**Kick-off: folding solar flood light with motion sensor**

Our retail and farm-supply customers want a flood light for yards, sheds and gates that have no mains. One person should be able to put it up in a few minutes and leave it alone.

What it must do:
- Give at least 800 lm at full output, spread over about 90 degrees.
- Burn for 12 hours at a fifth of full output. Eight hours of full sun must pay that night back.
- Switch on at dusk, and go to full light for a person up to 6 m away, over 120 degrees across.
- Let the panel face the sun and the light face the ground. The light must turn through at least 120 degrees against the panel. Both must stay put in a 30 m/s gale.
- Live outdoors for years in sun and rain, IP65 to IEC 60529, in air from -10 to 40 °C.
- Let the owner change the battery with a household screwdriver by opening one cover.

What it must fit:
- Our wall plate has two holes at 68 mm centres for 4.5 mm screws. Bare walls take 6 mm screws.
- Our pole clamp comes up flat from behind, with two M4 screws at 142 mm centres.
- The carton takes 350 x 240 x 40 mm, folded. The product may weigh 1.5 kg.

We plan 50,000 a year at a works cost of no more than €28.

We mould plastics, stamp and coat sheet metal, and assemble and test here. Our regular suppliers cover castings, extrusions, turned parts, rubber, glass, circuit boards, cells, solar panels and fasteners.

## Design

**What the night and the gale ask for**

Sixty-four small LEDs at 3 A and 2.72 V take 8.2 W. At 130 lm/W, less some 12% in the lens, that is about 930 lm. A fifth of it through a 90% driver is 1.8 W, so 12 hours take 22 Wh. Three 18650 cells of 1.8 Ah hold 20 Wh and fall short. Four in parallel hold 26.6 Wh.

The night costs 5.9 Ah. One string of 11 solar cells gives about 0.55 A and needs nearly 11 hours of full sun. Two strings give 1.1 A, and a charger limited to 1 A needs about 6. The 22 cells of 19.4 x 78 mm cover 333 cm², and they set the body's plan at 275 x 196.5 mm.

A 30 m/s wind presses with 563 Pa. With a drag factor of 1.2 to 1.3 that is 40 N on the panel and 16 N on the light.

**One body, with the light folded under it**

A separate panel on a cable would aim freely, but it needs a second bracket, a second sealed box and an outdoor connector. That works against the €28. I keep one unit and hinge an LED head from the body's front edge.

The head is 20.3 mm thick over its lenses. Under a body 35 mm deep throughout it would fold to 55 mm, and the carton allows 40. So only the rear of the body is deep, where the battery lies. The front is 15 mm deep and the head folds beneath it, which gives 36 mm overall, over the sensor's dome.

Body and head are PC-ABS in a UV-stabilised grade, with walls of 2 to 3 mm. Die-cast aluminium would shed heat better. But the large faces alone, some 1,040 cm², weigh about 0.56 kg in 2 mm aluminium against 0.28 kg in plastic. That lifts 1.32 kg to 1.60 kg, over the limit, and castings need trimming and paint.

**Holding the tilt with finger knobs**

A U-bracket carries the body on two pivots, 16 mm behind the panel's middle. The wind on the panel therefore makes only 40 N x 0.016 m = 0.6 N m. The open head adds 16 N x 0.115 m = 1.8 N m, and its weight about 0.5 N m: 3 N m in all.

A knob turned to a light 0.3 N m clamps with about 150 N. Plain faces of 4.6 mm mean radius would hold 150 x 0.2 x 0.0046 = 0.14 N m at each pivot, far too little. I use face teeth at 10 mm radius, with flanks 30 degrees off the axis. They hold 150 / tan 30° x 0.010 = 2.6 N m each, about 5 N m together. The price is tilt in steps of 15 degrees.

The body's corners sweep about 116 mm round the pivots. The base's inner face lies at 127 mm, so the folded lamp turns right round inside the bracket.

The bracket is a 20 x 3 mm strip of S355, beaded down the arms and round the bends, and powder coated. In a gale the base is twisted between arms and fixings, to an estimated 125 MPa, still to be tested. Soft aluminium sheet yields at about 130 MPa in tension but 130 / √3 = 75 MPa in twist, so it would stay bent.

**A hinge that also carries the wires**

Five leads run between body and head. An outside loop would need two glands and hang in the weather. Instead the right-hand pivot is a hollow sleeve with an O-ring. Its 3.8 mm bore takes five 1.3 mm leads, which only twist as the head swings.

The left-hand pivot locks the head. An M4 screw at 0.5 N m pulls 24 teeth together with about 500 N, which holds 500 / tan 30° x 0.0046 = 4 N m. The gale and the head's weight ask for 0.8 N m. Undone by a turn and a half, the screw lets the head slide 1 mm and swing.

**Spreading 4.7 W of heat inside a sealed head**

One 10 W chip would need a heat sink through the sealed wall. Sixty-four LEDs make about 0.07 W of heat each. They sit on 0.8 mm glass-epoxy, bonded to a 1 mm aluminium plate. An aluminium-core board would be one piece, but with a single copper layer shared by both poles. Glass-epoxy gives each pole its own plane for the 3 A, and it comes from the same suppliers as the control board.

A clear polycarbonate plate carries a lens over each LED to narrow the beam. The motion detector looks through an HDPE dome in the head, so it turns with the light. Polyethylene passes body heat.

**Keeping water out**

Body and head form one sealed room, joined through the sleeve, with a membrane vent in the head. The lens and both covers sit on 2 mm silicone sponge, squeezed to 1.4 mm against hard stops. Solid rubber would push back harder and bow the covers between screws.

The solar laminate is bedded in 1.5 mm of silicone sealant. Between 256 mm of laminate and the plastic rim, 60 K in the sun makes a difference of about 0.9 mm, half at each end, and the soft bead takes it up.

**Processes at 50,000 a year**

- The shells, rim, covers, lens, dome, caps and hinge pieces are injection moulded, with draft and cored bosses. Slides form the pivot and hinge features.
- The knobs are glass-filled nylon, moulded over bolt heads.
- The keypad is compression-moulded silicone.
- The gaskets are die cut, and the heat spreader is blanked.
- The bracket is blanked flat with its base holes, pressed with its beads, then pierced at the eyes so that they line up.

Cells, laminate, detector, vent, O-rings, inserts and screws are bought.

**Order of assembly**

1. Set the inserts in the body and cement in the hinge rosette.
2. Build and close the head, and test it with its leads hanging out.
3. Place the head between the lugs, fit the lock screw, then thread the sleeve over the leads and cement it.
4. Plug the lug and bond on the rim with its laminate.
5. Fit the pad, battery and cover from below.
6. Fit bracket, caps and knobs. Pack a bag with two locking M4 nuts and washers for the pole clamp.

**Check against the brief**

- 800 lm over 90 degrees: to be tested. Output sags once the battery falls below about 3.5 V.
- 12 hours at a fifth: met by calculation, more than 14 from a new pack in mild weather. Worn below 22 / 26.6 = 83% of its capacity, the pack falls short. How many nights that takes has to be worked out from the cells' data. In frost it is to be tested.
- Payback in 8 hours of sun: met by calculation in mild weather, about 6. In frost and on hot days it is to be tested, since charging stops when the pack gets too cold or too warm. In 40 °C air and full sun the pack will pass the usual 45 °C, a miss that calls for dearer cells, rated to charge hotter, and a charger set to match. How hot the pack gets has to be measured before those cells can be chosen, and the model still has the usual ones.
- Dusk switching, 6 m range and detection over 120 degrees: to be tested. The dome's view is clear over more than 130 degrees across.
- Panel to the sun, light to the ground: panel and head each tilt in steps of 15 degrees, but sideways the unit faces as its wall does. On a wall turned from the sun that is a miss. It needs a separate panel on a cable, since a swivel would leave the panel in the wall's shade, unless the buyers rule such walls out, which is still to be asked.
- Light turned by 120 degrees: met. It locks in steps up to 133 degrees.
- 30 m/s gale: the tilt holds about 5 N m against 3, the head 4 against 0.8, both by calculation. The bracket is to be tested. A 2.5 mm strip would leave a thin margin at the two inner holes, and overhead that won't do. The 3 mm strip takes 180 MPa to 180 x (2.5 / 3)² = 125 MPa.
- IP65: to be tested. The 30% squeeze is as much as I would give the sponge.
- Years of sun, and air from -10 to 40 °C: to be tested. At full light the LED board runs an estimated 36 K above the air. With no vias in the pads of two power chips, the control board's hottest copper would reach an estimated 128 °C in 40 °C air, and glass-epoxy ends at about 130 °C. So both pads need vias to the copper on the board's other side, which aren't in the model yet. How much heat they take away is still to be worked out. Charging is blocked in frost and in heat.
- Battery behind one cover: met. Household screwdriver: met. The ten M3 screws take the size 1 cross driver found in household sets, where M2 would take a small size 0 that not every home has.
- Wall plate and wall screws: met, with 5 mm holes at 68 mm centres for the 4.5 mm screws and 7.5 mm slots for the 6 mm ones. Pole clamp: its screws pass through the base into locking M4 nuts on washers, which come in a bag and take a 7 mm spanner. Rivet nuts would leave the pull to their rolled tails, while these can neither pull through nor shake loose. Strip, washer, nut and a turn of thread take 3 + 0.8 + 5 + 0.7 = 9.5 mm of screw, and beyond 13 mm the lamp could touch it as it turns. Whether the clamp's screws are long enough is to be checked.
- Put up by one person in a few minutes: to be tested.
- Carton: met, 317 x 212 x 36 mm over knobs and lenses, in 350 x 240 x 40.
- 1.5 kg: met, 1.32 kg.
- €28: not costed. Parts, moulding and assembly have to be added up before release.

I accept some weak spots. Aiming or folding the head takes a hex key, where a friction hinge would not. Two more stay open. The head clears the recess wall by only 0.5 mm, so the moulding tolerances must be summed before tooling. The sensor dome's wall is just 0.8 mm, and its strength against knocks is to be tested.

Four matters hold up release: the cells for hot days, the control board's heat, the works cost, and walls turned from the sun.

design.py (build123d, millimetres) builds the pieces and their assembly, and ends with product, the parts list, where each made piece names the folder of its shop programs. Its other words: bodies: what moves as one, the first standing still; joins: how the copies of a body hold; joints: a tree, each at 0 in the pose drawn; after: joints that move first; holds_by: the pair that keeps a setting, or hand, or load; lifted: off the floor for this move; stops: copies that meet at the end of a range; cables: drawn only; order: each copy with the way it comes from, and how far; show: about six seconds of the product at work; stands: false if it is held, hung or bolted down; mounted: what a wall, door or bench holds; comes_out: pulls right out; in_place: wound, tied or threaded where it sits; limbs: a latch, tab or flap that bends as part of its piece; yearly: how many are made in a year; spec: the ratings, loads, sizes and flows of such a product; turn: leaves its place by turning. Part 1 of 2:

FILE: design.py
"""Folding solar flood light: a panel body on a U-bracket, with a hinged LED head and a motion sensor."""
from functools import cache
from math import atan2, cos, degrees, radians, sin, sqrt, tan

from build123d import *


WALL, DRAFT, RIB_DRAFT = 2.5, 1.5, 0.5
SCREW_D, BOARD_SCREW_L, PILOT_D, CLEAR_D, BOSS_D = 2.2, 6, 1.7, 2.5, 5  # tapping screws for plastics
LENS_GATE, LID_GATE, GATE_ROOM = 16, 6, 0.8  # widths of two edge gates, and the room that each seat leaves for the vestige
COVER_T, GASKET_T, GASKET_GAP = 2, 2, 1.4  # sponge gaskets, soft enough not to bow the covers, squeezed 30%
TEETH, TOOTH_FLANK = 24, 30  # the rosettes that lock bracket and head, in steps of 15 degrees

# Body: origin in the middle of the solar cells' face, -y to the front
BODY_W, BODY_D, CORNER_R = 275, 196.5, 21
TOP, SEAM, FLOOR, LIP, BOTTOM = 3, -2, -12, -14, -32  # FLOOR: the recess that the head folds into
SIDE_R, SIDE_Z, SIDE_ANGLE, KEEL_R = 28, -1, 42, 5  # the sides curve under on an arc, run on at its angle and blend into the bottom
STEP_Y, SCALLOP_R, SCALLOP_Y = 2.5, 16, 0.5  # rear wall of the recess and its finger scallop
RIB_X, RIB_T, RIB_TOP = (-110, -55, 0, 55, 110), 1.7, SEAM - 0.5  # they back the laminate only under load
RIB_GAP_Y, RIB_GAP_W, RIB_GAP_Z = -65, 9, -7  # lets the harness through the last rib
TONGUE_T, TONGUE_H, TONGUE_PLAY = 1, 1.2, 0.3  # locates the rim
WINDOW_W, WINDOW_D, WINDOW_R, RIM_CROWN = 246, 170.5, 6, 9
PANEL_W, PANEL_D, PANEL_R, PANEL_TOP = 256, 181, 10, -0.2  # the laminate's clear front film is left undrawn
BED_T, BED_EDGE, BED_DAM, PANEL_PLAY = 1.5, 2, 1.3, 0.6  # sealant over the laminate's border and round its edge, which slips 0.5 in the sun
CELL_W, CELL_L, CELL_T, CELL_PITCH, CELL_COUNT = 19.4, 78, 0.2, (21, 80), (11, 2)
RIBBON_L, RIBBON_W, RIBBON_T, RIBBON_Y = 234, 1.5, 0.1, (-58.5, -19, 19, 58.5)
BUMPERS, BUMPER_D = [(-90, -10), (90, -10)], 6  # the folded head rests on them

# Battery bay
BAY_Y, BAY_W, BAY_D, BAY_TOP, BAY_WALL = 45, 150, 40, -9, 2
LID_W, LID_D, LID_R, LID_T, LID_SEAL = 198, 65, 5, COVER_T + GASKET_GAP, 4
LID_SCREWS = [(x, y) for x in (-94, -31, 31, 94) for y in (-28, 28)] + [(-94, 0), (94, 0)]
LID_THREAD, LID_SCREW_L, LID_HOLE_D, SINK_D, SINK_H = 3, 6, 3.4, 6, 1.9  # ISO 7045 M3 screws in counterbores; their heads stand 0.5 proud
LID_INSERT, LID_BOSS_D = (4, 4), 7.6  # the blind hole that an M3 heat-set insert asks for, and its boss
PACK_L, PACK_W, PACK_T, PACK_X, PLUG = 140.5, 38, 19, -4, (8, 22, 8)  # 2 x 2 cells of size 18650
PAD_W, PAD_D, PAD_T = 120, 12, 3  # squeezed 33%
BAY_HOLE_X, BAY_HOLE = 69, (20, 8)  # passes the plugs of head and panel

# Bracket and its pivots
PIVOT_Y, PIVOT_Z, PIVOT_X, PIVOT_R, PIVOT_BORE, HUB_R = 16, -14.5, 140.5, 12.2, 6.4, 5.8
PIVOT_INSERT, INSERT_ROOM = (7, 12), 1.5  # the blind hole that an M6 heat-set insert asks for, and room below it
PIVOT_GAP, CAP_LIFT = 0.5, 1.5  # the boss's rim stands clear of the arm; the cap lifts this far to free its teeth
TILT_X, TILT_TEETH, TILT_PLAY = PIVOT_X - 1.2, (9, 10.9, 1.2), 0.04  # middle plane; inner and outer radius, depth in mesh; play lets the arm be clamped first
STRIP_W, STRIP_T, ARM_L, BEND_R, ARM_ANGLE = 20, 3, 130, 14, 15
NECK_L, NECK_W, EYE_R, EYE_D = 25, 14, 8.5, 6.6
BEAD_R, BEAD_H, BEAD_START, BEAD_END = 6, 1.5, 21, 118
SLOT_X, SLOT_L, SLOT_W, HOLE_X, HOLE_D, MIDDLE_HOLE_D = 100.5, 14, 7.5, 34, 5, 8.5
CLAMP_X, CLAMP_D = 71, 4.5  # for the pole clamp's M4 screws, whose locking nuts and washers come in a bag
CAP_R, CAP_L, CAP_EDGE_R, CAP_SKIRT, CAP_PLAY = 12.8, 6, 3.5, STRIP_T + 0.3, 0.2
KNOB_L, KNOB_R, KNOB_NECK, KNOB_RIBS, RECESS_R, RECESS_H = 9, 8.8, 2, 28, 6.4, 2.6
BOLT_L, BOLT_SEAT = 20, 1.2  # ISO 4017 M6

# Head hinge: a screw locks it on the left, and the harness runs along its axis on the right
HINGE_Y, HINGE_Z, OPEN_ANGLE, FULL_ANGLE = -84, -21, 118, 135
LUG_IN, LUG_SEAT, LUG_OUT, LUG_R, LUG_BORE, HINGE_BORE = 119.2, 123.2, 129, 6, 8.5, 4.3
# Channel over the head's neck, as y, z from the hinge; its step is the stop at full opening
CHANNEL = [(-9.4, 8), (-7, 12), (-1.9, 12), (-0.6, 10.7), (3, 10.7), (8.5, 8)]
LOCK_X, LOCK_TEETH, LOCK_ROOT, LOCK_SHIFT = 117.8, (3.5, 5.8, 0.6), 0.35, 1  # the head moves to the right to free its teeth
ROSETTE_BACK, ROSETTE_HUB = LUG_IN - 0.05, 6.4  # its square hub is cemented in the left lug
HINGE_SEAT, HINGE_POCKET, TIP_POCKET = 114.3, (5.3, 7.2), (8.8, 4.6)  # ISO 10511 M4 nut, and room for the screw's tip
POCKET_PAD = (99, -6.1)  # inner corner of the gasket's pad that shuts the nut's pocket
LOCK_SCREW_L, WASHER_T = 16, 0.5  # ISO 7380 M4 screw on an ISO 7092 washer
SLEEVE_D, SLEEVE_TIP_D, SLEEVE_BORE, SLEEVE_PLAY = 7.7, 5.7, (3.8, 5.4), 0.2  # the hollow pivot; a 5.5 x 1.5 O-ring seals on its tip, squeezed 25%
SLEEVE_END, GLAND_X, SLEEVE_STEP, SLEEVE_SEAT = 111, 113, 116, 121
SHAFT_X, SHAFT, PLUG_D, PLUG_L = 124.3, (4, 5.5), 9.5, 2.5  # leads from the right lug up into the body; a plug shuts the lug

# Head: origin on the hinge, -y to the free edge, +z the way the light goes
HEAD_W, NECK_X, HEAD_TOP, SHOULDER, HEAD_END = 268, 117.5, 7.5, -14.5, -86
HEAD_RADII, HEAD_EDGE_R, HEAD_LAND = (2, 7, 3, 17), 1.5, 3  # neck, notch, shoulder, free corner
FACE, BACK, FACE_FLAT, FACE_R = 10, -8.5, 104, 40
COVER_IN, HEAD_RIM, COVER_EDGE = BACK + COVER_T, BACK + COVER_T + GASKET_GAP, 1.3
# The cover's screws stand outside the seal, each on a boss that runs into the wall at its angle
HEAD_BOSSES = [(0, 2.3, 90), *[(s * x, y, 90 + s * (angle - 90)) for x, y, angle in ((48, 2.3, 90), (96, 2.3, 90), (122.5, -19.7, 90), (123.8, -77.7, -52), (76, -80.8, -90), (28, -80.8, -90)) for s in (-1, 1)]]
HEAD_SCREWS = [(x, y) for x, y, angle in HEAD_BOSSES]
HEAD_SCREW_L, HEAD_BOSS_R, SPIGOT_D, CONE_D = 10, 4.3, 4.3, 4.4
VENT, VENT_D, PATCH_D, PATCH_T = (-90, -40), 2, 10, 0.3  # head and body breathe through one membrane
LENS_W, LENS_H, LENS_Y, LENS_R, NOTCH_R, NOTCH_Y = 205, 73, -41.5, 9, 24.5, -82.5
LENS_TOP, LENS_T, LENS_FOOT, LEDGE_W, LED_Z = 11, 2, 8, 3.8, 5
LED_BOARD_T, SPREADER_T, LEAD_HOLE_D = 0.8, 1, 6
SPREADER_Z = LED_Z - LED_BOARD_T - SPREADER_T
LEDGE, LENS_PILOT_D = LENS_FOOT - GASKET_GAP, 1.9  # the board's screws draw the lens onto its gasket; wide pilots spare the PC
LED_PITCH, LED_ROW_1, LED_ROWS = (14, 12.3), -17.5, (7, 7, 7, 6, 5)  # LEDs in each half row
LEDS = [(s * (6.5 - i) * LED_PITCH[0], LED_ROW_1 - row * LED_PITCH[1]) for row, n in enumerate(LED_ROWS) for i in range(n) for s in (-1, 1)]
CUP_D, CUP_TIP_D, CUP_H, CUP_HOLLOW, CROWN_R, CROWN_H = 8.4, 6, 2.8, (3.4, 2.4), 10, 0.8
LENS_SCREWS = [(s * x, y) for x, y in ((84, -13), (28, -13), (84, -71), (42, -71)) for s in (-1, 1)] + [(0, -50)]
LAMP_VOLTS, LAMP_AMPS = 2.72, 3  # the LEDs hang on the control board's constant-current driver, not on the pack
LED_LEADS, LED_BOARD_INSET = {"+": (84, -61), "-": (-84, -61)}, 2.4
DOME_Y, DOME_Z, DOME_R, DOME_T, DOME_SEAT, FLANGE_R = -70.5, 4, 8, 0.8, 3, 10.3
DOME_FLANGE, DOME_PLAY, DOME_GLAND = DOME_SEAT - 2, 0.2, 1.15  # the O-ring seals radially between seat and flange, squeezed 23%
FACET_R, FACET_H, FACETS = 7, 0.4, {0: 1, 30: 6, 60: 10}  # lenses inside the dome, degrees off its axis: count
DISH, DISH_Y, DISH_FLOOR = (19, 14), -73.5, 5
KEY_Y, KEY_PITCH, KEY_D, KEY_GAP, KEYPAD_L, KEYPAD_W, KEYPAD_FRAME = -46, 15, 10, 0.4, 62, 17, (1, 3)
MAT_FRONT, MAT_T, WEB_R, WEB_T, KEYPAD_SQUEEZE = -0.8, 1.5, 6.2, 0.5, 0.5  # each key hangs on a thin web; only a narrow bead is squeezed
KEYS = [((i - 1.5) * KEY_PITCH, KEY_Y) for i in range(4)]

# Control board: origin in line with the hinge's middle; its parts face the head cover
CONTROL_Z, BOARD_T, SWITCH_H, DETECTOR_BASE = -2.5, 1.6, 1.5, 1
CONTROL_OUTLINE = [(-70, -31), (-19, -31), (-19, -26), (19, -26), (19, -31), (70, -31), (70, -69), (22, -69), (22, -80), (-22, -80), (-22, -69), (-70, -69)]
CONTROL_SCREWS = [(s * x, y) for x, y in ((14, -30), (38.5, -46), (16, -65)) for s in (-1, 1)]  # round the keypad's frame
CONTROL_LEADS = {"panel +": (-66, -65), "panel -": (-66, -60.4), "thermistor": (-37, -65), "pack +": (-43.5, -35), "pack -": (-43.5, -39.6), "lamp +": (-66.5, -35), "lamp -": (-66.5, -50)}

RISE, FALL, LEFT, RIGHT, FORWARD = (0, 0, 1), (0, 0, -1), (-1, 0, 0), (1, 0, 0), (0, -1, 0)
SIDES = (Rot(Y=-90), Rot(Y=90))  # z points outward: left, right
HEAD_ON_BODY = Pos(0, HINGE_Y, HINGE_Z) * Rot(X=180 - OPEN_ANGLE)
ROSETTE_ON_BODY = HEAD_ON_BODY * SIDES[0] * Rot(Z=180 / TEETH)  # its last step lies 2 degrees past the folded stop, and draws the head onto its bumpers
UP = (Align.CENTER, Align.CENTER, Align.MIN)
DOWN = (Align.CENTER, Align.CENTER, Align.MAX)


def level(z):
    return Plane.XY.offset(z)


def across(x, y=0, z=0):
    """A plane square to the pivots: its x is the product's y, its y the product's z."""
    return Plane((x, y, z), x_dir=(0, 1, 0), z_dir=(1, 0, 0))


def rosette(inner, outer, depth, root, steps=range(TEETH), play=0):
    """Face teeth that point along z, with the middle of their flanks on z = 0. Their mates stand half a step further round."""
    lean = tan(radians(TOOTH_FLANK))
    with BuildPart() as tooth:
        for radius in (inner, outer):
            half = radius * tan(radians(90 / TEETH)) - play
            with BuildSketch(Plane.YZ.offset(radius)):
                Polygon(*[(s * (half - z * lean), z) for s, z in ((-1, -root), (1, -root), (1, depth / 2), (-1, depth / 2))], align=None)
        loft()
    return [Rot(Z=360 * step / TEETH) * tooth.part for step in steps]


def body_slab(section):
    """A solid with the body's plan, from its section between a corner's axis and the side."""
    x, y, box = BODY_W / 2 - CORNER_R, BODY_D / 2 - CORNER_R, section.bounding_box()
    with BuildPart() as slab:
        revolve(Pos(x, y) * section, Axis((x, y, 0), (0, 0, 1)), 90)
        extrude(Pos(x, y) * section, y, dir=(0, -1, 0))
        extrude(Pos(x, y) * Rot(Z=90) * section, x, dir=(-1, 0, 0))
        with Locations((0, 0, box.min.Z)):
            Box(x, y, box.size.Z, align=Align.MIN)
        mirror(about=Plane.XZ)
        mirror(about=Plane.YZ)
    return slab.part


@cache
def body_form(inset=0):
    """The shell's outside, or with an inset the room in it: shallow in front, deep at the rear, a lug at each front corner."""
    radius, angle, low = SIDE_R - inset, radians(SIDE_ANGLE), BOTTOM + inset
    seam = (CORNER_R - SIDE_R + sqrt(radius**2 - (SEAM - SIDE_Z) ** 2), SEAM)
    knee = (CORNER_R - SIDE_R + radius * cos(angle), SIDE_Z - radius * sin(angle))
    with BuildSketch(Plane.XZ) as section:
        with BuildLine():
            Polyline(knee, (knee[0] - (knee[1] - low) * tan(angle), low), (0, low), (0, SEAM), seam)
            RadiusArc(seam, knee, radius)
        make_face()
        fillet(section.vertices().group_by(Axis.Y)[0].sort_by(Axis.X)[-1], KEEL_R - inset)
    with BuildPart() as form:
        with Locations((0, 0, FLOOR + inset)):
            Box(BODY_W + 40, BODY_D + 40, 20, align=UP)
        with BuildSketch(level(FLOOR + inset)):
            with Locations((0, STEP_Y + inset)):
                Rectangle(BODY_W + 20, 110, align=(Align.CENTER, Align.MIN))
            with Locations((0, SCALLOP_Y)):
                Circle(SCALLOP_R + inset, mode=Mode.SUBTRACT)
        extrude(amount=25, dir=(0, 0, -1), taper=DRAFT)
        with BuildSketch(level(FLOOR + inset)):
            with Locations(*[(s * (LUG_IN - 0.1 + inset + 12), HINGE_Y + LUG_R + 1 - inset - 14) for s in (-1, 1)]):
                Rectangle(24, 28)
        extrude(amount=4.7 if inset else 13, dir=(0, 0, -1), taper=0.6)
        if not inset:
            with Locations((0, HINGE_Y - 9.8, LIP)):  # the front wall comes down over the head's neck
                Box(BODY_W, 10, FLOOR - LIP, align=(Align.CENTER, Align.MAX, Align.MIN))
        add(body_slab(section.sketch), mode=Mode.INTERSECT)
    return form.part


@cache
def battery_bay(grow=0):
    """The pocket for the pack, with the recess for its cover."""
    with BuildPart() as bay:
        with BuildSketch(level(BOTTOM)):
            with Locations((0, BAY_Y)):
                RectangleRounded(LID_W + 0.6 + 2 * grow, LID_D + 0.6 + 2 * grow, LID_R + 0.3 + grow)
        extrude(amount=LID_T + grow, taper=DRAFT)
        with BuildSketch(level(BOTTOM + LID_T)):
            with Locations((0, BAY_Y)):
                RectangleRounded(BAY_W + 2 * grow, BAY_D + 2 * grow, 2 + grow)
        extrude(amount=BAY_TOP + grow - BOTTOM - LID_T, taper=1)
        fillet(bay.edges().group_by(Axis.Z)[-1], 1 + grow)
    return bay.part


@cache
def pivot_boss():
    """A hub that the arm is clamped on, tied by six ribs to a tube whose end has teeth inside a smooth rim."""
    inner, outer, depth = TILT_TEETH
    root = depth / 2 + 0.1
    with BuildPart() as boss:
        with BuildSketch(across(PIVOT_X - 22, PIVOT_Y, PIVOT_Z)):
            Circle(PIVOT_R + 0.2)
        extrude(amount=22 - PIVOT_GAP, taper=0.6)
        face = across(TILT_X - root, PIVOT_Y, PIVOT_Z)
        with BuildSketch(face):
            Circle(outer + 0.2)
        extrude(amount=2 * depth, mode=Mode.SUBTRACT)
        with BuildSketch(face):
            Circle(HUB_R - 0.2)
        extrude(amount=PIVOT_X - TILT_X + root)
        with Locations(across(TILT_X, PIVOT_Y, PIVOT_Z)):
            add(rosette(inner, outer + 0.3, depth, root))
        with BuildSketch(face):
            Circle(inner - 0.2)
            Circle(HUB_R, mode=Mode.SUBTRACT)
            for angle in (0, 60, 120):
                Rectangle(2 * PIVOT_R, 1.4, rotation=angle, mode=Mode.SUBTRACT)
        extrude(amount=18, dir=(-1, 0, 0), taper=0.6, mode=Mode.SUBTRACT)
        add(body_form(1), mode=Mode.SUBTRACT)
    return boss.part


@cache
def body_fittings():
    # all that stands inside the shell
    with BuildPart() as inside:
        # each pivot's hub runs on inside and keeps its hole blind
        with BuildSketch(level(BOTTOM)):
            with Locations((PIVOT_X - PIVOT_INSERT[1] - INSERT_ROOM - 2, PIVOT_Y)):
                Rectangle(20, 2 * HUB_R + 1, align=(Align.MIN, Align.CENTER))
        extrude(amount=PIVOT_Z + HUB_R + 0.4 - BOTTOM, taper=RIB_DRAFT)
        mirror(about=Plane.YZ)
        # ribs under the laminate
        with BuildSketch(level(BOTTOM)):
            with Locations(*[(x, 0) for x in RIB_X]):
                Rectangle(RIB_T, BODY_D)
        extrude(amount=RIB_TOP - BOTTOM, taper=RIB_DRAFT)
        with BuildSketch(level(SEAM)):
            with Locations((RIB_X[-1], RIB_GAP_Y)):
                Rectangle(3 * RIB_T, RIB_GAP_W)
        extrude(amount=SEAM - RIB_GAP_Z, dir=(0, 0, -1), taper=3, mode=Mode.SUBTRACT)
        # back of the hinge channel
        with BuildSketch(across(0, HINGE_Y, HINGE_Z)):
            Polygon(*CHANNEL[::-1], align=None)
            offset(amount=2.2, kind=Kind.INTERSECTION)
        extrude(amount=LUG_IN + 1.5, both=True)
        add(battery_bay(BAY_WALL))
        with BuildSketch(level(BOTTOM + LID_T)):
            with Locations(*[(x, BAY_Y + y) for x, y in LID_SCREWS]):
                Circle(LID_BOSS_D / 2)
        extrude(amount=LID_INSERT[1] + INSERT_ROOM + 1.5, taper=1)
        add(body_form(1), mode=Mode.INTERSECT)
    return inside.part


def gate_relief(width):
    """Plan of the notch in a seat's wall that clears a gate's vestige. Origin on the gated edge."""
    with BuildSketch() as relief:
        RectangleRounded(width + 3, 2 * GATE_ROOM, GATE_ROOM / 2)
    return relief.sketch


def lug_bore(seat):
    """The counterbore in a lug, along z from the body's middle."""
    with BuildPart() as bore:
        with Locations((0, 0, seat)):
            Cone(LUG_BORE / 2, LUG_BORE / 2 + 0.25, 14, align=UP)
    return bore.part


@cache
def make_body_shell():
    left, right = (Pos(0, HINGE_Y, HINGE_Z) * side for side in SIDES)
    with BuildPart() as shell:
        add(body_form())
        with BuildSketch(across(LUG_IN + 0.5, HINGE_Y, HINGE_Z)):
            Circle(LUG_R)
        lug = extrude(amount=LUG_OUT - LUG_IN - 0.5, taper=1)
        mirror(lug, Plane.YZ)
        add(body_form(WALL), mode=Mode.SUBTRACT)
        add([body_fittings(), pivot_boss(), pivot_boss().mirror(Plane.YZ)])
        with BuildSketch(level(SEAM)):
            RectangleRounded(BODY_W - 2 * (WALL - TONGUE_T), BODY_D - 2 * (WALL - TONGUE_T), CORNER_R - WALL + TONGUE_T)
            offset(amount=-TONGUE_T, mode=Mode.SUBTRACT)
        extrude(amount=TONGUE_H)
        with Locations(*[(x, y, FLOOR) for x, y in BUMPERS]):
            Cylinder(BUMPER_D / 2, FLOOR - HINGE_Z + BACK, align=DOWN)
        add(battery_bay(), mode=Mode.SUBTRACT)
        with BuildSketch(level(BOTTOM)):
            with Locations((0, BAY_Y + LID_D / 2)):
                add(gate_relief(LID_GATE))
        extrude(amount=LID_T, taper=DRAFT, mode=Mode.SUBTRACT)
        with BuildSketch(across(0, HINGE_Y, HINGE_Z)):
            Polygon(*CHANNEL[::-1], align=None)
        extrude(amount=LUG_IN - 0.5, both=True, mode=Mode.SUBTRACT)
        with Locations(*[(x, BAY_Y + y, BOTTOM + LID_T) for x, y in LID_SCREWS]):
            Cylinder(LID_INSERT[0] / 2, LID_INSERT[1] + INSERT_ROOM, align=UP, mode=Mode.SUBTRACT)
        with BuildSketch(level(BAY_TOP)):
            with Locations((BAY_HOLE_X, BAY_Y)):
                SlotOverall(*BAY_HOLE, rotation=90)
        extrude(amount=BAY_WALL, mode=Mode.SUBTRACT)
        with Locations(*[Pos(0, PIVOT_Y, PIVOT_Z) * side * Pos(Z=PIVOT_X) for side in SIDES]):
            Cone(PIVOT_INSERT[0] / 2 - 0.06, PIVOT_INSERT[0] / 2 + 0.06, PIVOT_INSERT[1] + INSERT_ROOM, align=DOWN, mode=Mode.SUBTRACT)
        add([left * lug_bore(LUG_SEAT), right * lug_bore(SLEEVE_SEAT)], mode=Mode.SUBTRACT)
        with BuildSketch(Plane(ROSETTE_ON_BODY).offset(LUG_SEAT)):
            RectangleRounded(ROSETTE_HUB + 0.1, ROSETTE_HUB + 0.1, 1.2)
        extrude(amount=5, dir=RIGHT, taper=RIB_DRAFT, mode=Mode.SUBTRACT)
        with Locations(right * Pos(Z=SLEEVE_SEAT)):
            Cylinder(SLEEVE_D / 2 + 0.05, 3, align=DOWN, mode=Mode.SUBTRACT)
        with BuildSketch(level(FLOOR)):
            with Locations((SHAFT_X, HINGE_Y)):
                RectangleRounded(*SHAFT, 1)
        extrude(amount=FLOOR - HINGE_Z, dir=(0, 0, -1), taper=RIB_DRAFT, mode=Mode.SUBTRACT)
    return shell.part

@cache
def sealant_groove():
    """From a dam round the window to a wall round the laminate, whose eight pips centre it."""
    pip = 2 * PANEL_PLAY + BED_EDGE
    with BuildPart() as groove:
        with BuildSketch(level(PANEL_TOP - TONGUE_H)):
            RectangleRounded(PANEL_W + 2 * BED_EDGE, PANEL_D + 2 * BED_EDGE, PANEL_R + BED_EDGE)
            RectangleRounded(WINDOW_W + 2 * BED_DAM, WINDOW_D + 2 * BED_DAM, WINDOW_R + BED_DAM, mode=Mode.SUBTRACT)
            with GridLocations(PANEL_W + pip, PANEL_D / 2, 2, 2):
                Rectangle(BED_EDGE, BED_EDGE, mode=Mode.SUBTRACT)
            with GridLocations(PANEL_W / 2, PANEL_D + pip, 2, 2):
                Rectangle(BED_EDGE, BED_EDGE, mode=Mode.SUBTRACT)
        extrude(amount=TONGUE_H + BED_T)
    return groove.part

@cache
def make_panel_rim():
    edge, land = CORNER_R - 0.2, CORNER_R - WALL + TONGUE_T + TONGUE_PLAY
    with BuildSketch(Plane.XZ) as outside:
        with BuildLine():
            Polyline((edge - RIM_CROWN, TOP), (0, TOP), (0, SEAM), (edge, SEAM), (edge - 0.05, SEAM + 1))
            Bezier((edge - 0.05, SEAM + 1), (edge - 0.2, TOP - 1), (edge - RIM_CROWN / 2, TOP), (edge - RIM_CROWN, TOP))
        make_face()
    with BuildSketch(Plane.XZ) as pocket:
        Polygon((0, SEAM), (land, SEAM), (land - 0.05, SEAM + TONGUE_H + 0.2), (land - 1, PANEL_TOP), (0, PANEL_TOP), align=None)
    with BuildPart() as rim:
        add(body_slab(outside.sketch))
        add(body_slab(pocket.sketch), mode=Mode.SUBTRACT)
        with BuildSketch(level(PANEL_TOP)):
            RectangleRounded(PANEL_W + 2 * BED_EDGE, PANEL_D + 2 * BED_EDGE, PANEL_R + BED_EDGE)
            offset(amount=BED_DAM)
            RectangleRounded(PANEL_W, PANEL_D, PANEL_R, mode=Mode.SUBTRACT)
        extrude(amount=-TONGUE_H)
        add(sealant_groove(), mode=Mode.SUBTRACT)
        with BuildSketch(level(TOP)):
            RectangleRounded(WINDOW_W, WINDOW_D, WINDOW_R)
        extrude(amount=TOP - PANEL_TOP, dir=(0, 0, -1), taper=3, mode=Mode.SUBTRACT)
        fillet(rim.faces().sort_by(Axis.Z)[-1].inner_wires()[0].edges(), 1)
    return rim.part


def make_battery_cover():
    """Origin on its outer face."""
    with BuildPart() as cover:
        with BuildSketch(level(LID_T)):
            RectangleRounded(LID_W, LID_D, LID_R)
        extrude(amount=LID_T, dir=(0, 0, -1), taper=DRAFT)
        with BuildSketch(level(LID_T)):
            RectangleRounded(BAY_W + 2 * LID_SEAL + 0.6, BAY_D + 2 * LID_SEAL + 0.6, LID_SEAL + 2.3)
        extrude(amount=GASKET_GAP, dir=(0, 0, -1), taper=DRAFT, mode=Mode.SUBTRACT)
        with Locations((0, SCALLOP_Y - BAY_Y)):
            Cone(SCALLOP_R + 0.8, SCALLOP_R + 0.7, LID_T, align=UP, mode=Mode.SUBTRACT)
        with Locations(*[Pos(x, y) * Rot(X=180) for x, y in LID_SCREWS]):
            CounterBoreHole(LID_HOLE_D / 2, SINK_D / 2, SINK_H)
    return cover.part


def make_battery_gasket():
    with BuildPart() as gasket:
        with BuildSketch():
            RectangleRounded(BAY_W + 2 * LID_SEAL, BAY_D + 2 * LID_SEAL, LID_SEAL + 2)
            RectangleRounded(BAY_W + 1, BAY_D + 1, 2.5, mode=Mode.SUBTRACT)
        extrude(amount=GASKET_T)
    return gasket.part


def make_battery_pad():
    with BuildPart() as pad:
        with BuildSketch():
            RectangleRounded(PAD_W, PAD_D, 3)
        extrude(amount=PAD_T)
    return pad.part


@cache
def head_outline(inset=0):
    neck, side, top, shoulder, end = NECK_X - inset, HEAD_W / 2 - inset, HEAD_TOP - inset, SHOULDER - inset, HEAD_END + inset
    corners = [(neck, top), (neck, shoulder), (side, shoulder), (side, end)]
    with BuildSketch() as outline:
        Polygon(*corners[::-1], *[(-x, y) for x, y in corners], align=None)
        for (x, y), radius, way in zip(corners, HEAD_RADII, (-1, 1, -1, -1)):
            fillet([v for v in outline.vertices() if abs(abs(v.X) - x) + abs(v.Y - y) < 0.01], max(radius + way * inset, 0.8))
    return outline.sketch


@cache
def lens_outline(inset=0):
    with BuildSketch() as outline:
        with Locations((0, LENS_Y)):
            RectangleRounded(LENS_W - 2 * inset, LENS_H - 2 * inset, LENS_R - inset)
        with Locations((0, NOTCH_Y)):
            Circle(NOTCH_R + inset, mode=Mode.SUBTRACT)
        fillet(outline.vertices().group_by(Axis.Y)[0].filter_by_position(Axis.X, -40, 40), LENS_R - 2 - inset)
    return outline.sketch


def face_z(x, inset=0):
    """Height of the head's face, which curves back at both ends."""
    return FACE - FACE_R + sqrt((FACE_R - inset) ** 2 - max(abs(x) - FACE_FLAT, 0) ** 2)


@cache
def head_form(inset=0):
    """The head shell's outside, or with an inset the room in it."""
    radius, centre = FACE_R - inset, FACE - FACE_R
    with BuildPart() as form:
        with BuildSketch(level(HEAD_RIM)):
            add(head_outline(inset * HEAD_LAND / WALL))
        extrude(amount=FACE - HEAD_RIM + 1, taper=DRAFT)
        with BuildSketch(Plane.XZ):
            with Locations((0, centre)):
                SlotCenterToCenter(2 * FACE_FLAT, 2 * radius)
        extrude(amount=100, both=True, mode=Mode.INTERSECT)
    return form.part


@cache
def sensor_dish(grow=0):
    with BuildPart() as dish:
        with BuildSketch(level(DISH_FLOOR - grow)):
            with Locations((0, DOME_Y)):
                Circle(DOME_R + 0.6 + grow)
        with BuildSketch(level(FACE)):
            with Locations((0, DISH_Y)):
                Ellipse(DISH[0] + 2 * grow, DISH[1] + 1.2 * grow)
        loft()
    return dish.part


def screw_lands(radius):
    """Round each of the cover's screws, and on from there into the wall."""
    with BuildSketch() as lands:
        with Locations(*[Pos(x, y) * Rot(Z=angle) * Pos(X=5) for x, y, angle in HEAD_BOSSES]):
            SlotCenterToCenter(10, 2 * radius)
    return lands.sketch


@cache
def head_fittings():
    # all that stands inside the head shell
    with BuildPart() as inside:
        # a block at each end of the neck: on the left a nut pocket that the gasket shuts, on the right the sleeve's gland
        with BuildSketch(level(FACE)):
            with Locations((TIP_POCKET[0] + 1.7 - HINGE_SEAT, 0)):
                Rectangle(14, HINGE_POCKET[1] + 3.4, align=(Align.MAX, Align.CENTER))
            with Locations((SLEEVE_END, 0)):
                Rectangle(12, SLEEVE_D + 4, align=(Align.MIN, Align.CENTER))
        extrude(amount=FACE - HEAD_RIM, dir=(0, 0, -1), taper=RIB_DRAFT)
        with BuildSketch(level(HEAD_RIM)):
            with Locations((-HINGE_SEAT - 0.05, 0)):
                for length, width in (HINGE_POCKET, TIP_POCKET):
                    Rectangle(length + 0.1, width + 0.1, align=(Align.MIN, Align.CENTER))
        extrude(amount=face_z(HINGE_SEAT, WALL) - HEAD_RIM, taper=RIB_DRAFT, mode=Mode.SUBTRACT)
        with Locations((-HINGE_SEAT - 0.5, 0, 4.2)):
            Box(TIP_POCKET[0] + 1, 1.4, 4, align=(Align.MIN, Align.CENTER, Align.MIN))
        # bosses for the cover, whose ends carry the gasket
        with BuildSketch(level(FACE)):
            add(screw_lands(HEAD_BOSS_R))
        extrude(amount=FACE - HEAD_RIM, dir=(0, 0, -1), taper=RIB_DRAFT)
        # ledge for the lens, and the back of the sensor's dish with the O-ring's socket
        with BuildSketch(level(FACE)):
            add(lens_outline(-2.2))
        extrude(amount=FACE - LED_Z, dir=(0, 0, -1), taper=DRAFT)
        add(sensor_dish(DISH_FLOOR - DOME_SEAT))
        with BuildSketch(level(DOME_SEAT)):
            with Locations((0, DOME_Y)):
                Circle(DOME_R + 0.6 + DISH_FLOOR - DOME_SEAT)
                Circle(DOME_R + 0.1 + DOME_GLAND, mode=Mode.SUBTRACT)
        extrude(amount=DOME_FLANGE - DOME_SEAT)
        add(head_form(1), mode=Mode.INTERSECT)
    return inside.part


@cache
def make_head_shell():
    left, right = SIDES
    with BuildPart() as shell:
        add(head_form())
        top = [f for f in shell.faces() if f.normal_at().Z > 0.3]
        fillet([e for f in top for e in f.edges() if sum(e in g.edges() for g in top) == 1], HEAD_EDGE_R)
        with Locations(left * Pos(Z=LOCK_X - LOCK_ROOT)):
            Cylinder(LUG_R, 2, align=DOWN)
        with Locations(left * Pos(Z=LOCK_X)):
            add(rosette(*LOCK_TEETH, LOCK_ROOT))
        with Locations(right * Pos(Z=LUG_IN - LOCK_SHIFT - 0.05)):
            Cylinder(SLEEVE_D / 2 + 1.2, 2, align=DOWN)  # meets the lug when the teeth are free
        split(bisect_by=level(HEAD_RIM))
        add(head_form(WALL), mode=Mode.SUBTRACT)
        add(head_fittings())
        with BuildSketch(level(FACE)):
            add(lens_outline(-0.25))
        extrude(amount=FACE - LEDGE, dir=(0, 0, -1), taper=DRAFT, mode=Mode.SUBTRACT)
        with BuildSketch(level(FACE)):
            with Locations((0, LENS_Y + LENS_H / 2)):
                add(gate_relief(LENS_GATE))
        extrude(amount=FACE - LENS_FOOT + 0.5, dir=(0, 0, -1), taper=DRAFT, mode=Mode.SUBTRACT)
        with BuildSketch(level(LED_Z)):
            add(lens_outline(LEDGE_W))
        extrude(amount=LEDGE - LED_Z, taper=DRAFT, mode=Mode.SUBTRACT)
        add(sensor_dish(), mode=Mode.SUBTRACT)
        with Locations((0, DOME_Y, DOME_SEAT)):
            Cylinder(DOME_R + 0.2, DISH_FLOOR - DOME_SEAT, align=UP, mode=Mode.SUBTRACT)
        for x, y in HEAD_SCREWS:
            with Locations((x, y, HEAD_RIM)):
                Cone(PILOT_D / 2 + 0.05, PILOT_D / 2 - 0.07, face_z(x, 2) - HEAD_RIM, align=UP, mode=Mode.SUBTRACT)
        with Locations(left * Pos(Z=HINGE_SEAT - 0.5)):
            Cylinder(HINGE_BORE / 2, 6, align=UP, mode=Mode.SUBTRACT)
        with Locations(right * Pos(Z=GLAND_X)):
            Cylinder((SLEEVE_D + SLEEVE_PLAY) / 2, 6, align=UP, mode=Mode.SUBTRACT)
            Cylinder(SLEEVE_TIP_D / 2 + SLEEVE_PLAY, 6, mode=Mode.SUBTRACT)
    return shell.part


def make_hinge_rosette():
    """Along z from the body's middle; its teeth face the head."""
    with BuildPart() as disc:
        with Locations((0, 0, LOCK_X + LOCK_ROOT)):
            Cylinder(LUG_R, ROSETTE_BACK - LOCK_X - LOCK_ROOT, align=UP)
        with Locations(Pos(Z=LOCK_X) * Rot(X=180)):
            add(rosette(*LOCK_TEETH, LOCK_ROOT))
        with BuildSketch(level(ROSETTE_BACK)):
            RectangleRounded(ROSETTE_HUB, ROSETTE_HUB, 1.2)
        extrude(amount=LUG_SEAT - ROSETTE_BACK, taper=RIB_DRAFT)
        with Locations((0, 0, LUG_SEAT)):
            Cone(HINGE_BORE / 2 + 0.05, HINGE_BORE / 2 - 0.01, LUG_SEAT - LOCK_X, align=DOWN, mode=Mode.SUBTRACT)
    return disc.part


def make_hinge_sleeve():
    """Along z from the body's middle. Its bore widens toward the lug, where the leads turn."""
    tip, body, flange = SLEEVE_TIP_D / 2, SLEEVE_D / 2, LUG_BORE / 2 - 0.1
    with BuildPart() as sleeve:
        with BuildSketch(Plane.XZ):
            Polygon((SLEEVE_BORE[0] / 2, SLEEVE_END), (tip - 0.3, SLEEVE_END), (tip - 0.04, SLEEVE_END + 0.8), (tip, SLEEVE_STEP), (body - 0.05, SLEEVE_STEP), (body, SLEEVE_SEAT),
                    (flange, SLEEVE_SEAT), (flange, SLEEVE_SEAT + 1), (SLEEVE_BORE[1] / 2, SLEEVE_SEAT + 1), (SLEEVE_BORE[0] / 2 + 0.05, SLEEVE_STEP), align=None)
        revolve()
    return sleeve.part


def sealed_room(inset=0):
    """What lies inside the head's gasket, which passes inside each screw and has a pad over the nut's pocket."""
    with BuildSketch() as room:
        add(head_outline(HEAD_LAND + 0.1 + inset))
        add(screw_lands(HEAD_BOSS_R + 0.9 + inset), mode=Mode.SUBTRACT)
        with Locations((inset - POCKET_PAD[0], POCKET_PAD[1] - inset)):
            Rectangle(30, 20, align=(Align.MAX, Align.MIN), mode=Mode.SUBTRACT)
    return room.sketch


@cache
def gasket_window(inset=0):
    with BuildSketch() as window:
        add(sealed_room(inset))
        edges = window.wire().order_edges()
        corners = [a @ 1 for a, b in zip(edges, edges[1:] + edges[:1]) if (a % 1).get_angle(b % 0) > 5]
        fillet([v for v in window.vertices() if any((Vector(v) - corner).length < 0.01 for corner in corners)], 0.8)
    return window.sketch


@cache
def make_head_cover():
    with BuildPart() as cover:
        with BuildSketch(level(BACK)):
            add(head_outline())
        extrude(amount=COVER_T)
        chamfer(cover.edges().group_by(Axis.Z)[0], COVER_EDGE)
        with BuildSketch(level(COVER_IN)):  # a rib keeps the gasket in place, and a spigot at each screw limits its squeeze
            add(gasket_window(0.3))
            add(sealed_room(1.7), mode=Mode.SUBTRACT)
            with Locations(*HEAD_SCREWS):
                Circle(SPIGOT_D / 2)
        extrude(amount=GASKET_GAP)
        with BuildSketch(level(COVER_IN)):
            with Locations(*CONTROL_SCREWS):
                Circle(BOSS_D / 2 + 0.1)
        extrude(amount=CONTROL_Z - COVER_IN, taper=1)
        with BuildSketch(level(BACK)):
            with Locations((0, KEY_Y)):
                SlotOverall(KEYPAD_L + 2.4, KEYPAD_W + 2.4)
        extrude(amount=COVER_T, taper=25, mode=Mode.SUBTRACT)
        with Locations((*VENT, BACK)):
            Cylinder(VENT_D / 2, COVER_T, align=UP, mode=Mode.SUBTRACT)
        with Locations(*[Pos(x, y, BACK) * Rot(X=180) for x, y in HEAD_SCREWS]):
            CounterSinkHole(CLEAR_D / 2, CONE_D / 2 + 0.1, counter_sink_angle=90)
        with Locations(*[(x, y, CONTROL_Z) for x, y in CONTROL_SCREWS]):
            Cylinder(PILOT_D / 2, 5, align=DOWN, mode=Mode.SUBTRACT)
    return cover.part


def make_head_gasket():
    with BuildPart() as gasket:
        with BuildSketch():
            add(head_outline())
            add(gasket_window(), mode=Mode.SUBTRACT)
            with Locations(*HEAD_SCREWS):
                Circle(SPIGOT_D / 2, mode=Mode.SUBTRACT)
        extrude(amount=GASKET_T)
    return gasket.part


@cache
def make_lens_plate():
    inner = LENS_TOP - LENS_T
    with BuildPart() as lens:
        with BuildSketch(level(LENS_FOOT)):
            add(lens_outline())
        extrude(amount=LENS_TOP - LENS_FOOT, taper=DRAFT)
        fillet(lens.edges().group_by(Axis.Z)[-1], 1.2)
        with BuildSketch(level(LENS_FOOT)):
            add(lens_outline(LENS_T + 0.5))
        extrude(amount=inner - LENS_FOOT, taper=DRAFT, mode=Mode.SUBTRACT)
        with Locations(*[(x, y, inner) for x, y in LEDS]):  # over each LED a reflecting cup, and a low crown in front of it
            Cone(CUP_TIP_D / 2, CUP_D / 2, CUP_H, align=DOWN)
        with Locations(*[(x, y, LENS_TOP + CROWN_H) for x, y in LEDS]):
            Sphere(CROWN_R, arc_size1=64, align=DOWN)
        with Locations(*[(x, y, inner - CUP_H) for x, y in LEDS]):
            Cone(CUP_HOLLOW[0] / 2, CUP_HOLLOW[0] / 2 - 0.3, CUP_HOLLOW[1], align=UP, mode=Mode.SUBTRACT)
        with Locations(*[(x, y, LED_Z) for x, y in LENS_SCREWS]):
            Cone(BOSS_D / 2 - 0.2, BOSS_D / 2 - 0.1, inner - LED_Z, align=UP)
            Cylinder(LENS_PILOT_D / 2, LENS_TOP - 1 - LED_Z, align=UP, mode=Mode.SUBTRACT)
    return lens.part


def make_lens_gasket():
    with BuildPart() as gasket:
        with BuildSketch():
            add(lens_outline(0.2))
            add(lens_outline(LEDGE_W), mode=Mode.SUBTRACT)
        extrude(amount=GASKET_T)
    return gasket.part


def make_led_board():
    with BuildPart() as board:
        with BuildSketch():
            add(lens_outline(LED_BOARD_INSET))
            with Locations(*LENS_SCREWS):
                Circle(CLEAR_D / 2, mode=Mode.SUBTRACT)
        extrude(amount=LED_BOARD_T)
    return board.part


def make_heat_spreader():
    with BuildPart() as plate:
        with BuildSketch():
            add(lens_outline(LED_BOARD_INSET))
            with Locations(*LENS_SCREWS):
                Circle(CLEAR_D / 2, mode=Mode.SUBTRACT)
            with Locations(*LED_LEADS.values()):
                Circle(LEAD_HOLE_D / 2, mode=Mode.SUBTRACT)
        extrude(amount=SPREADER_T)
    return plate.part


def make_control_board():
    """Turned over about y in the head; its outline and holes are symmetric."""
    with BuildPart() as board:
        with BuildSketch() as plan:
            Polygon(*CONTROL_OUTLINE[::-1], align=None)
            fillet(plan.vertices(), 2)
            with Locations(*CONTROL_SCREWS):
                Circle(CLEAR_D / 2, mode=Mode.SUBTRACT)
        extrude(amount=BOARD_T)
    return board.part


def make_sensor_dome():
    """Origin at the dome's centre. Its flange stops on the socket, and the control board traps its skirt."""
    foot, flange, inner = CONTROL_Z + BOARD_T + DOME_PLAY - DOME_Z, DOME_FLANGE - DOME_Z, DOME_R - DOME_T
    with BuildPart() as dome:
        with BuildSketch(Plane.XZ):
            with BuildLine():
                Polyline((inner, 0), (inner + 0.1, foot), (DOME_R + 0.3, foot), (DOME_R + 0.35, flange - 1), (FLANGE_R, flange - 1), (FLANGE_R, flange), (DOME_R + 0.1, flange), (DOME_R + 0.1, DOME_SEAT - DOME_Z), (DOME_R, 0))
                CenterArc((0, 0), DOME_R, 0, 90)
                Line((0, DOME_R), (0, inner))
                CenterArc((0, 0), inner, 0, 90)
            make_face()
        revolve()
        with Locations(*[Rot(Z=360 * (n + 0.5) / count) * Rot(Y=angle) * Pos(Z=inner - FACET_H) * Rot(X=180) for angle, count in FACETS.items() for n in range(count)]):
            Sphere(FACET_R, arc_size1=68, align=DOWN)  # each focuses one zone on the detector
    return dome.part


def keypad_outline(grow=0):
    with BuildSketch() as outline:
        SlotOverall(KEYPAD_L + 2 * grow, KEYPAD_W + 2 * grow)
    return outline.sketch


def make_keypad():
    """Origin on the cover's inner face. Its frame and three bars stand on the control board, and its bead seals on the cover."""
    height, (inner, outer) = CONTROL_Z - COVER_IN, KEYPAD_FRAME
    with BuildPart() as keypad:
        with BuildSketch():
            add(keypad_outline(outer))
        extrude(amount=height)
        with BuildSketch(level(MAT_FRONT + MAT_T)):
            add(keypad_outline(inner))
            with GridLocations(KEY_PITCH, 0, len(KEYS) - 1, 1):
                SlotOverall(KEY_D, 1.6, rotation=90, mode=Mode.SUBTRACT)
        extrude(amount=height, mode=Mode.SUBTRACT)
        with BuildSketch():
            add(keypad_outline())
        extrude(amount=MAT_FRONT)
        with BuildSketch():
            add(keypad_outline((inner + outer) / 2 + 0.5))
            add(keypad_outline((inner + outer) / 2 - 0.5), mode=Mode.SUBTRACT)
        extrude(amount=-KEYPAD_SQUEEZE)
        fillet(keypad.edges().filter_by_position(Axis.Z, -KEYPAD_SQUEEZE - 0.01, -KEYPAD_SQUEEZE + 0.01), 0.4)
        with Locations(*[(x, 0, MAT_FRONT + WEB_T) for x, y in KEYS]):
            Cylinder(WEB_R, MAT_T, align=UP, mode=Mode.SUBTRACT)
        with Locations(*[(x, 0) for x, y in KEYS]):
            Cone(KEY_D / 2 - 0.5, KEY_D / 2, COVER_T - 0.3, align=DOWN)
            Cone(2, 1.5, height - SWITCH_H - KEY_GAP, align=UP)
    return keypad.part


@cache
def bracket_form(inset=0):
    """The room that the bracket's outer face encloses, or with an inset its inner face. Origin on the pivots."""
    side, radius, stand_off = PIVOT_X + STRIP_T, BEND_R + STRIP_T, BEAD_R - BEAD_H
    with BuildPart() as bead:
        with BuildLine(Plane.XZ) as path:
            FilletPolyline((side + stand_off, -BEAD_START), (side + stand_off, -ARM_L - stand_off), (BEAD_END, -ARM_L - stand_off), radius=radius + stand_off)
        with BuildSketch(Plane(path.line @ 0, z_dir=path.line % 0)):
            Circle(BEAD_R + inset)
        sweep()
        with Locations(path.line @ 0, Pos(path.line @ 1) * Rot(Y=90)):
            Sphere(BEAD_R + inset)
    with BuildPart() as form:
        with BuildSketch(Plane.XZ) as front:
            with Locations((0, inset - ARM_L)):
                Rectangle(2 * (side - inset), ARM_L + STRIP_W - inset, align=(Align.CENTER, Align.MIN))
            fillet(front.vertices().group_by(Axis.Y)[0], radius - inset)
        extrude(amount=STRIP_W, both=True)
        add([bead.part, bead.part.mirror(Plane.YZ)], mode=Mode.SUBTRACT)
    return form.part

@cache
def arm_outline():
    """Origin on the eye; the arm runs toward -y."""
    half = STRIP_W / 2
    with BuildSketch() as arm:
        Polygon((-half, -ARM_L), (half, -ARM_L), (half, -NECK_L), (NECK_W / 2, 0), (-NECK_W / 2, 0), (-half, -NECK_L), align=None)
        Circle(EYE_R)
        fillet(arm.vertices().filter_by_position(Axis.Y, -NECK_L - 1, -1), 4)
    return arm.sketch


def base_holes():
    with BuildSketch() as holes:
        Circle(MIDDLE_HOLE_D / 2)
        with GridLocations(2 * HOLE_X, 0, 2, 1):
            Circle(HOLE_D / 2)
        with GridLocations(2 * CLAMP_X, 0, 2, 1):
            Circle(CLAMP_D / 2)
        with GridLocations(2 * SLOT_X, 0, 2, 1):
            SlotOverall(SLOT_L, SLOT_W)
    return holes.sketch

@cache
def make_bracket():
    with BuildPart() as bracket:
        with BuildSketch(Plane.YZ):
            add(arm_outline())
            Circle(EYE_D / 2, mode=Mode.SUBTRACT)
        extrude(amount=BODY_W, both=True)
        add(bracket_form(), mode=Mode.INTERSECT)
        add(bracket_form(STRIP_T), mode=Mode.SUBTRACT)
        with BuildSketch(level(-ARM_L)):
            add(base_holes())
        extrude(amount=STRIP_T, mode=Mode.SUBTRACT)
    return bracket.part


def make_pivot_cap():
    """Origin on the bracket's eye. Its skirt is keyed on the arm, which leaves toward -y, and ends in 16 teeth that mesh with the boss's."""
    mesh = TILT_X - PIVOT_X - STRIP_T
    with BuildPart() as cap:
        with BuildSketch(level(-CAP_SKIRT)):
            Circle(CAP_R)
        extrude(amount=CAP_L + CAP_SKIRT, taper=1)
        fillet(cap.edges().sort_by(Axis.Z)[-1], CAP_EDGE_R)
        with BuildSketch():
            add(arm_outline())
            offset(amount=CAP_PLAY)
        extrude(amount=CAP_SKIRT, dir=FALL, taper=-1, mode=Mode.SUBTRACT)
        with Locations(Pos(Z=mesh) * Rot(Y=180) * Rot(Z=90)):
            add(rosette(*TILT_TEETH, -CAP_SKIRT - mesh, [step + 0.5 for step in range(-TEETH // 3, TEETH // 3)], TILT_PLAY))
        with BuildSketch():  # cored between six ribs
            Circle(EYE_R)
            Circle(HUB_R - 0.6, mode=Mode.SUBTRACT)
            for angle in (0, 60, 120):
                Rectangle(2 * PIVOT_R, 1.4, rotation=angle, mode=Mode.SUBTRACT)
        extrude(amount=CAP_L - WALL, taper=1, mode=Mode.SUBTRACT)
        Cone(PIVOT_BORE / 2 + 0.1, PIVOT_BORE / 2, CAP_L, align=UP, mode=Mode.SUBTRACT)
    return cap.part


def make_knob():
    """Origin on the face that bears on the cap. Moulded over the head of its bolt."""
    floor = KNOB_L - RECESS_H
    with BuildPart() as knob:
        with BuildSketch(Plane.XZ) as section:
            with BuildLine():
                Polyline((0, floor + 1.2), (0, 0), (7.2, 0), (7.4, KNOB_NECK), (KNOB_R, KNOB_NECK), (KNOB_R - 0.15, KNOB_L), (RECESS_R, KNOB_L), (RECESS_R - 0.2, floor), (RECESS_R - 1.4, floor))
                TangentArc((0, floor + 1.2), (RECESS_R - 1.4, floor), tangent=(1, 0))
            make_face()
            fillet(section.vertices().group_by(Axis.Y)[-1], 0.6)
        revolve()
        with Locations((0, 0, KNOB_NECK)):
            with PolarLocations(KNOB_R - 0.15, KNOB_RIBS):
                Cone(0.75, 0.6, KNOB_L - KNOB_NECK - 0.8, align=UP)
        with Locations((0, 0, BOLT_SEAT)):
            add(make_knob_bolt(), mode=Mode.SUBTRACT)
    return knob.part


# Bought parts


def turned(*profile):
    with BuildPart() as part:
        with BuildSketch(Plane.XZ):
            Polygon(*profile, align=None)
        revolve()
    return part.part


def make_ring(bore, outside, length):
    return turned((bore / 2, 0), (outside / 2, 0), (outside / 2, length), (bore / 2, length))


def make_insert(thread, outside, length):
    # its knurl, 0.4 larger than the hole, is drawn as melted in
    return turned((thread / 2, -length), (outside / 2, -length), (outside / 2, 0), (thread / 2, 0))


def make_hinge_nut():
    with BuildPart() as nut:
        with BuildSketch():
            RegularPolygon(3.5, 6, major_radius=False)
        extrude(amount=3.2)
        Cylinder(3.3, 5, align=UP)
        Hole(2)
    return nut.part


@cache
def make_knob_bolt():
    with BuildPart() as bolt:
        with BuildSketch():
            RegularPolygon(5, 6, major_radius=False)
        extrude(amount=4)
        Cylinder(3, BOLT_L, align=DOWN)
    return bolt.part


def make_hinge_screw():
    with BuildPart() as screw:
        add(turned((0, -LOCK_SCREW_L), (2, -LOCK_SCREW_L), (2, 0), (3.8, 0), (3.8, 0.4), (3, 1.4), (1.6, 2.2), (0, 2.2)))
        with BuildSketch(level(2.2)):
            RegularPolygon(1.25, 6, major_radius=False)
        extrude(amount=-1.3, mode=Mode.SUBTRACT)
    return screw.part


def crossed(*profile):
    """A screw with a cross recess in its head."""
    with BuildPart() as screw:
        add(turned(*profile))
        with BuildSketch(level(profile[-1][1])):
            Rectangle(2.2, 0.5)
            Rectangle(0.5, 2.2)
        extrude(amount=-1, mode=Mode.SUBTRACT)
    return screw.part


def make_screw(length):
    return crossed((0, -length), (0.2, -length), (SCREW_D / 2, 1.8 - length), (SCREW_D / 2, 0), (2.1, 0), (2.1, 1.1), (1.4, 1.8), (0, 1.8))


def make_battery_screw():
    return crossed((0, -LID_SCREW_L), (1.2, -LID_SCREW_L), (LID_THREAD / 2, 0.3 - LID_SCREW_L), (LID_THREAD / 2, 0), (2.8, 0), (2.8, 1), (1.7, 2.4), (0, 2.4))


def make_head_screw():
    """Countersunk; origin on top of its head."""
    return crossed((0, -HEAD_SCREW_L), (0.7, -HEAD_SCREW_L), (SCREW_D / 2, 0.8 - HEAD_SCREW_L), (SCREW_D / 2, (SCREW_D - CONE_D) / 2), (CONE_D / 2, 0), (0, 0))


def make_lug_plug():
    """Origin on its outer face."""
    radius = PLUG_D / 2
    return turned((0, -PLUG_L), (radius - 0.5, -PLUG_L), (radius, 0.5 - PLUG_L), (radius, 0), (0, 0))


def make_vent():
    return turned((0, 0), (PATCH_D / 2, 0), (PATCH_D / 2, PATCH_T), (0, PATCH_T))


def make_o_ring(bore, cord):
    with BuildPart() as ring:
        Torus((bore + cord) / 2, cord / 2)
    return ring.part


def make_detector_base():
    """Insulates the can from the board; the three leads pass through it."""
    return turned((0, 0), (4.6, 0), (4.6, DETECTOR_BASE), (0, DETECTOR_BASE))


def make_motion_detector():
    """A TO-5 can, standing on z = 0."""
    return turned((0, 0), (4.6, 0), (4.6, 0.5), (4.1, 0.5), (4.1, 4.5), (0, 4.5))


def make_battery_pack():
    with BuildPart() as pack:
        with BuildSketch(across(0, 0, PACK_T / 2)):
            SlotOverall(PACK_W, PACK_T)
        extrude(amount=PACK_L / 2, both=True)
        with Locations(((PACK_L + PLUG[0]) / 2, 0, PACK_T / 2)):  # its plug, the panel's plug and the harness's two sockets as one block
            Box(*PLUG)
    return pack.part


def make_flat(length, width, thickness):
    with BuildPart() as flat:
        Box(length, width, thickness, align=UP)
    return flat.part


def make_panel_backing():
    with BuildPart() as backing:
        with BuildSketch():
            RectangleRounded(PANEL_W, PANEL_D, PANEL_R)
        extrude(amount=PANEL_TOP - SEAM)
    return backing.part


def make_panel_seal():
    """The bead as it sets round the laminate's border."""
    with BuildPart() as seal:
        add(sealant_groove())
        add(Pos(Z=SEAM) * make_panel_backing(), mode=Mode.SUBTRACT)
    return seal.part


BRACKET_ON_BODY = Pos(0, PIVOT_Y, PIVOT_Z) * Rot(X=ARM_ANGLE)
FRONT_FOOT = (HEAD_ON_BODY * Pos(0, HEAD_END, BACK + COVER_EDGE)).position
REAR_FOOT = (BRACKET_ON_BODY * Pos(0, -STRIP_W / 2, -ARM_L)).position
TILT = Rot(X=degrees(atan2(FRONT_FOOT.Z - REAR_FOOT.Z, REAR_FOOT.Y - FRONT_FOOT.Y)))
BODY = Pos(Z=-(TILT * Pos(FRONT_FOOT)).position.Z) * TILT
HEAD, BRACKET = BODY * HEAD_ON_BODY, BODY * BRACKET_ON_BODY
PIVOTS = [BODY * Pos(0, PIVOT_Y, PIVOT_Z) * side for side in SIDES]
CAPS = [BRACKET * Rot(X=90) * side * Pos(Z=PIVOT_X + STRIP_T) for side in SIDES]
LOCK, SWIVEL = (HEAD * side for side in SIDES)
FLIP = Rot(Y=180)
CONTROL = HEAD * Pos(Z=CONTROL_Z + BOARD_T) * FLIP

if __name__ == "__main__":
    board_screw, cover_screw, head_screw = make_screw(BOARD_SCREW_L), make_battery_screw(), make_head_screw()
    cap, knob = make_pivot_cap(), make_knob()
    pivot_nut, cover_insert = make_insert(6, *PIVOT_INSERT), make_insert(LID_THREAD, *LID_INSERT)
    cell, ribbon = make_flat(CELL_W, CELL_L, CELL_T), make_flat(RIBBON_L, RIBBON_W, RIBBON_T)
    cells, lid = BODY * Pos(Z=PANEL_TOP), BODY * Pos(0, BAY_Y, BOTTOM)
    assembly = Compound(children=[
        BODY * make_body_shell(),  # Body shell-1
        BODY * make_panel_rim(),  # Panel rim-1
        BODY * make_panel_seal(),  # Panel seal-1
        BODY * Pos(Z=SEAM) * make_panel_backing(),  # Panel backing-1
        *[cells * place * cell for place in GridLocations(*CELL_PITCH, *CELL_COUNT).locations],  # Solar cell
        *[cells * Pos(0, y, CELL_T) * ribbon for y in RIBBON_Y],  # Cell ribbon
        BODY * Pos(PACK_X, BAY_Y, BAY_TOP - PAD_T) * make_battery_pad(),  # Battery pad-1
        lid * Pos(PACK_X, 0, COVER_T) * make_battery_pack(),  # Battery pack-1
        lid * Pos(Z=COVER_T) * make_battery_gasket(),  # Battery gasket-1
        lid * make_battery_cover(),  # Battery cover-1
        *[lid * Pos(x, y, SINK_H) * FLIP * cover_screw for x, y in LID_SCREWS],  # Battery screw
        *[lid * Pos(x, y, LID_T) * FLIP * cover_insert for x, y in LID_SCREWS],  # Cover insert
        *[side * Pos(Z=PIVOT_X) * pivot_nut for side in PIVOTS],  # Pivot nut
        HEAD * make_head_shell(),  # Head shell-1
        HEAD * Pos(Z=LEDGE) * make_lens_gasket(),  # Lens gasket-1
        HEAD * make_lens_plate(),  # Lens plate-1
        HEAD * Pos(Z=LED_Z - LED_BOARD_T) * make_led_board(),  # LED board-1
        HEAD * Pos(Z=SPREADER_Z) * make_heat_spreader(),  # Heat spreader-1
        *[HEAD * Pos(x, y, SPREADER_Z) * FLIP * board_screw for x, y in LENS_SCREWS],  # Lens screw
        HEAD * Pos(0, DOME_Y, DOME_Z) * make_sensor_dome(),  # Sensor dome-1
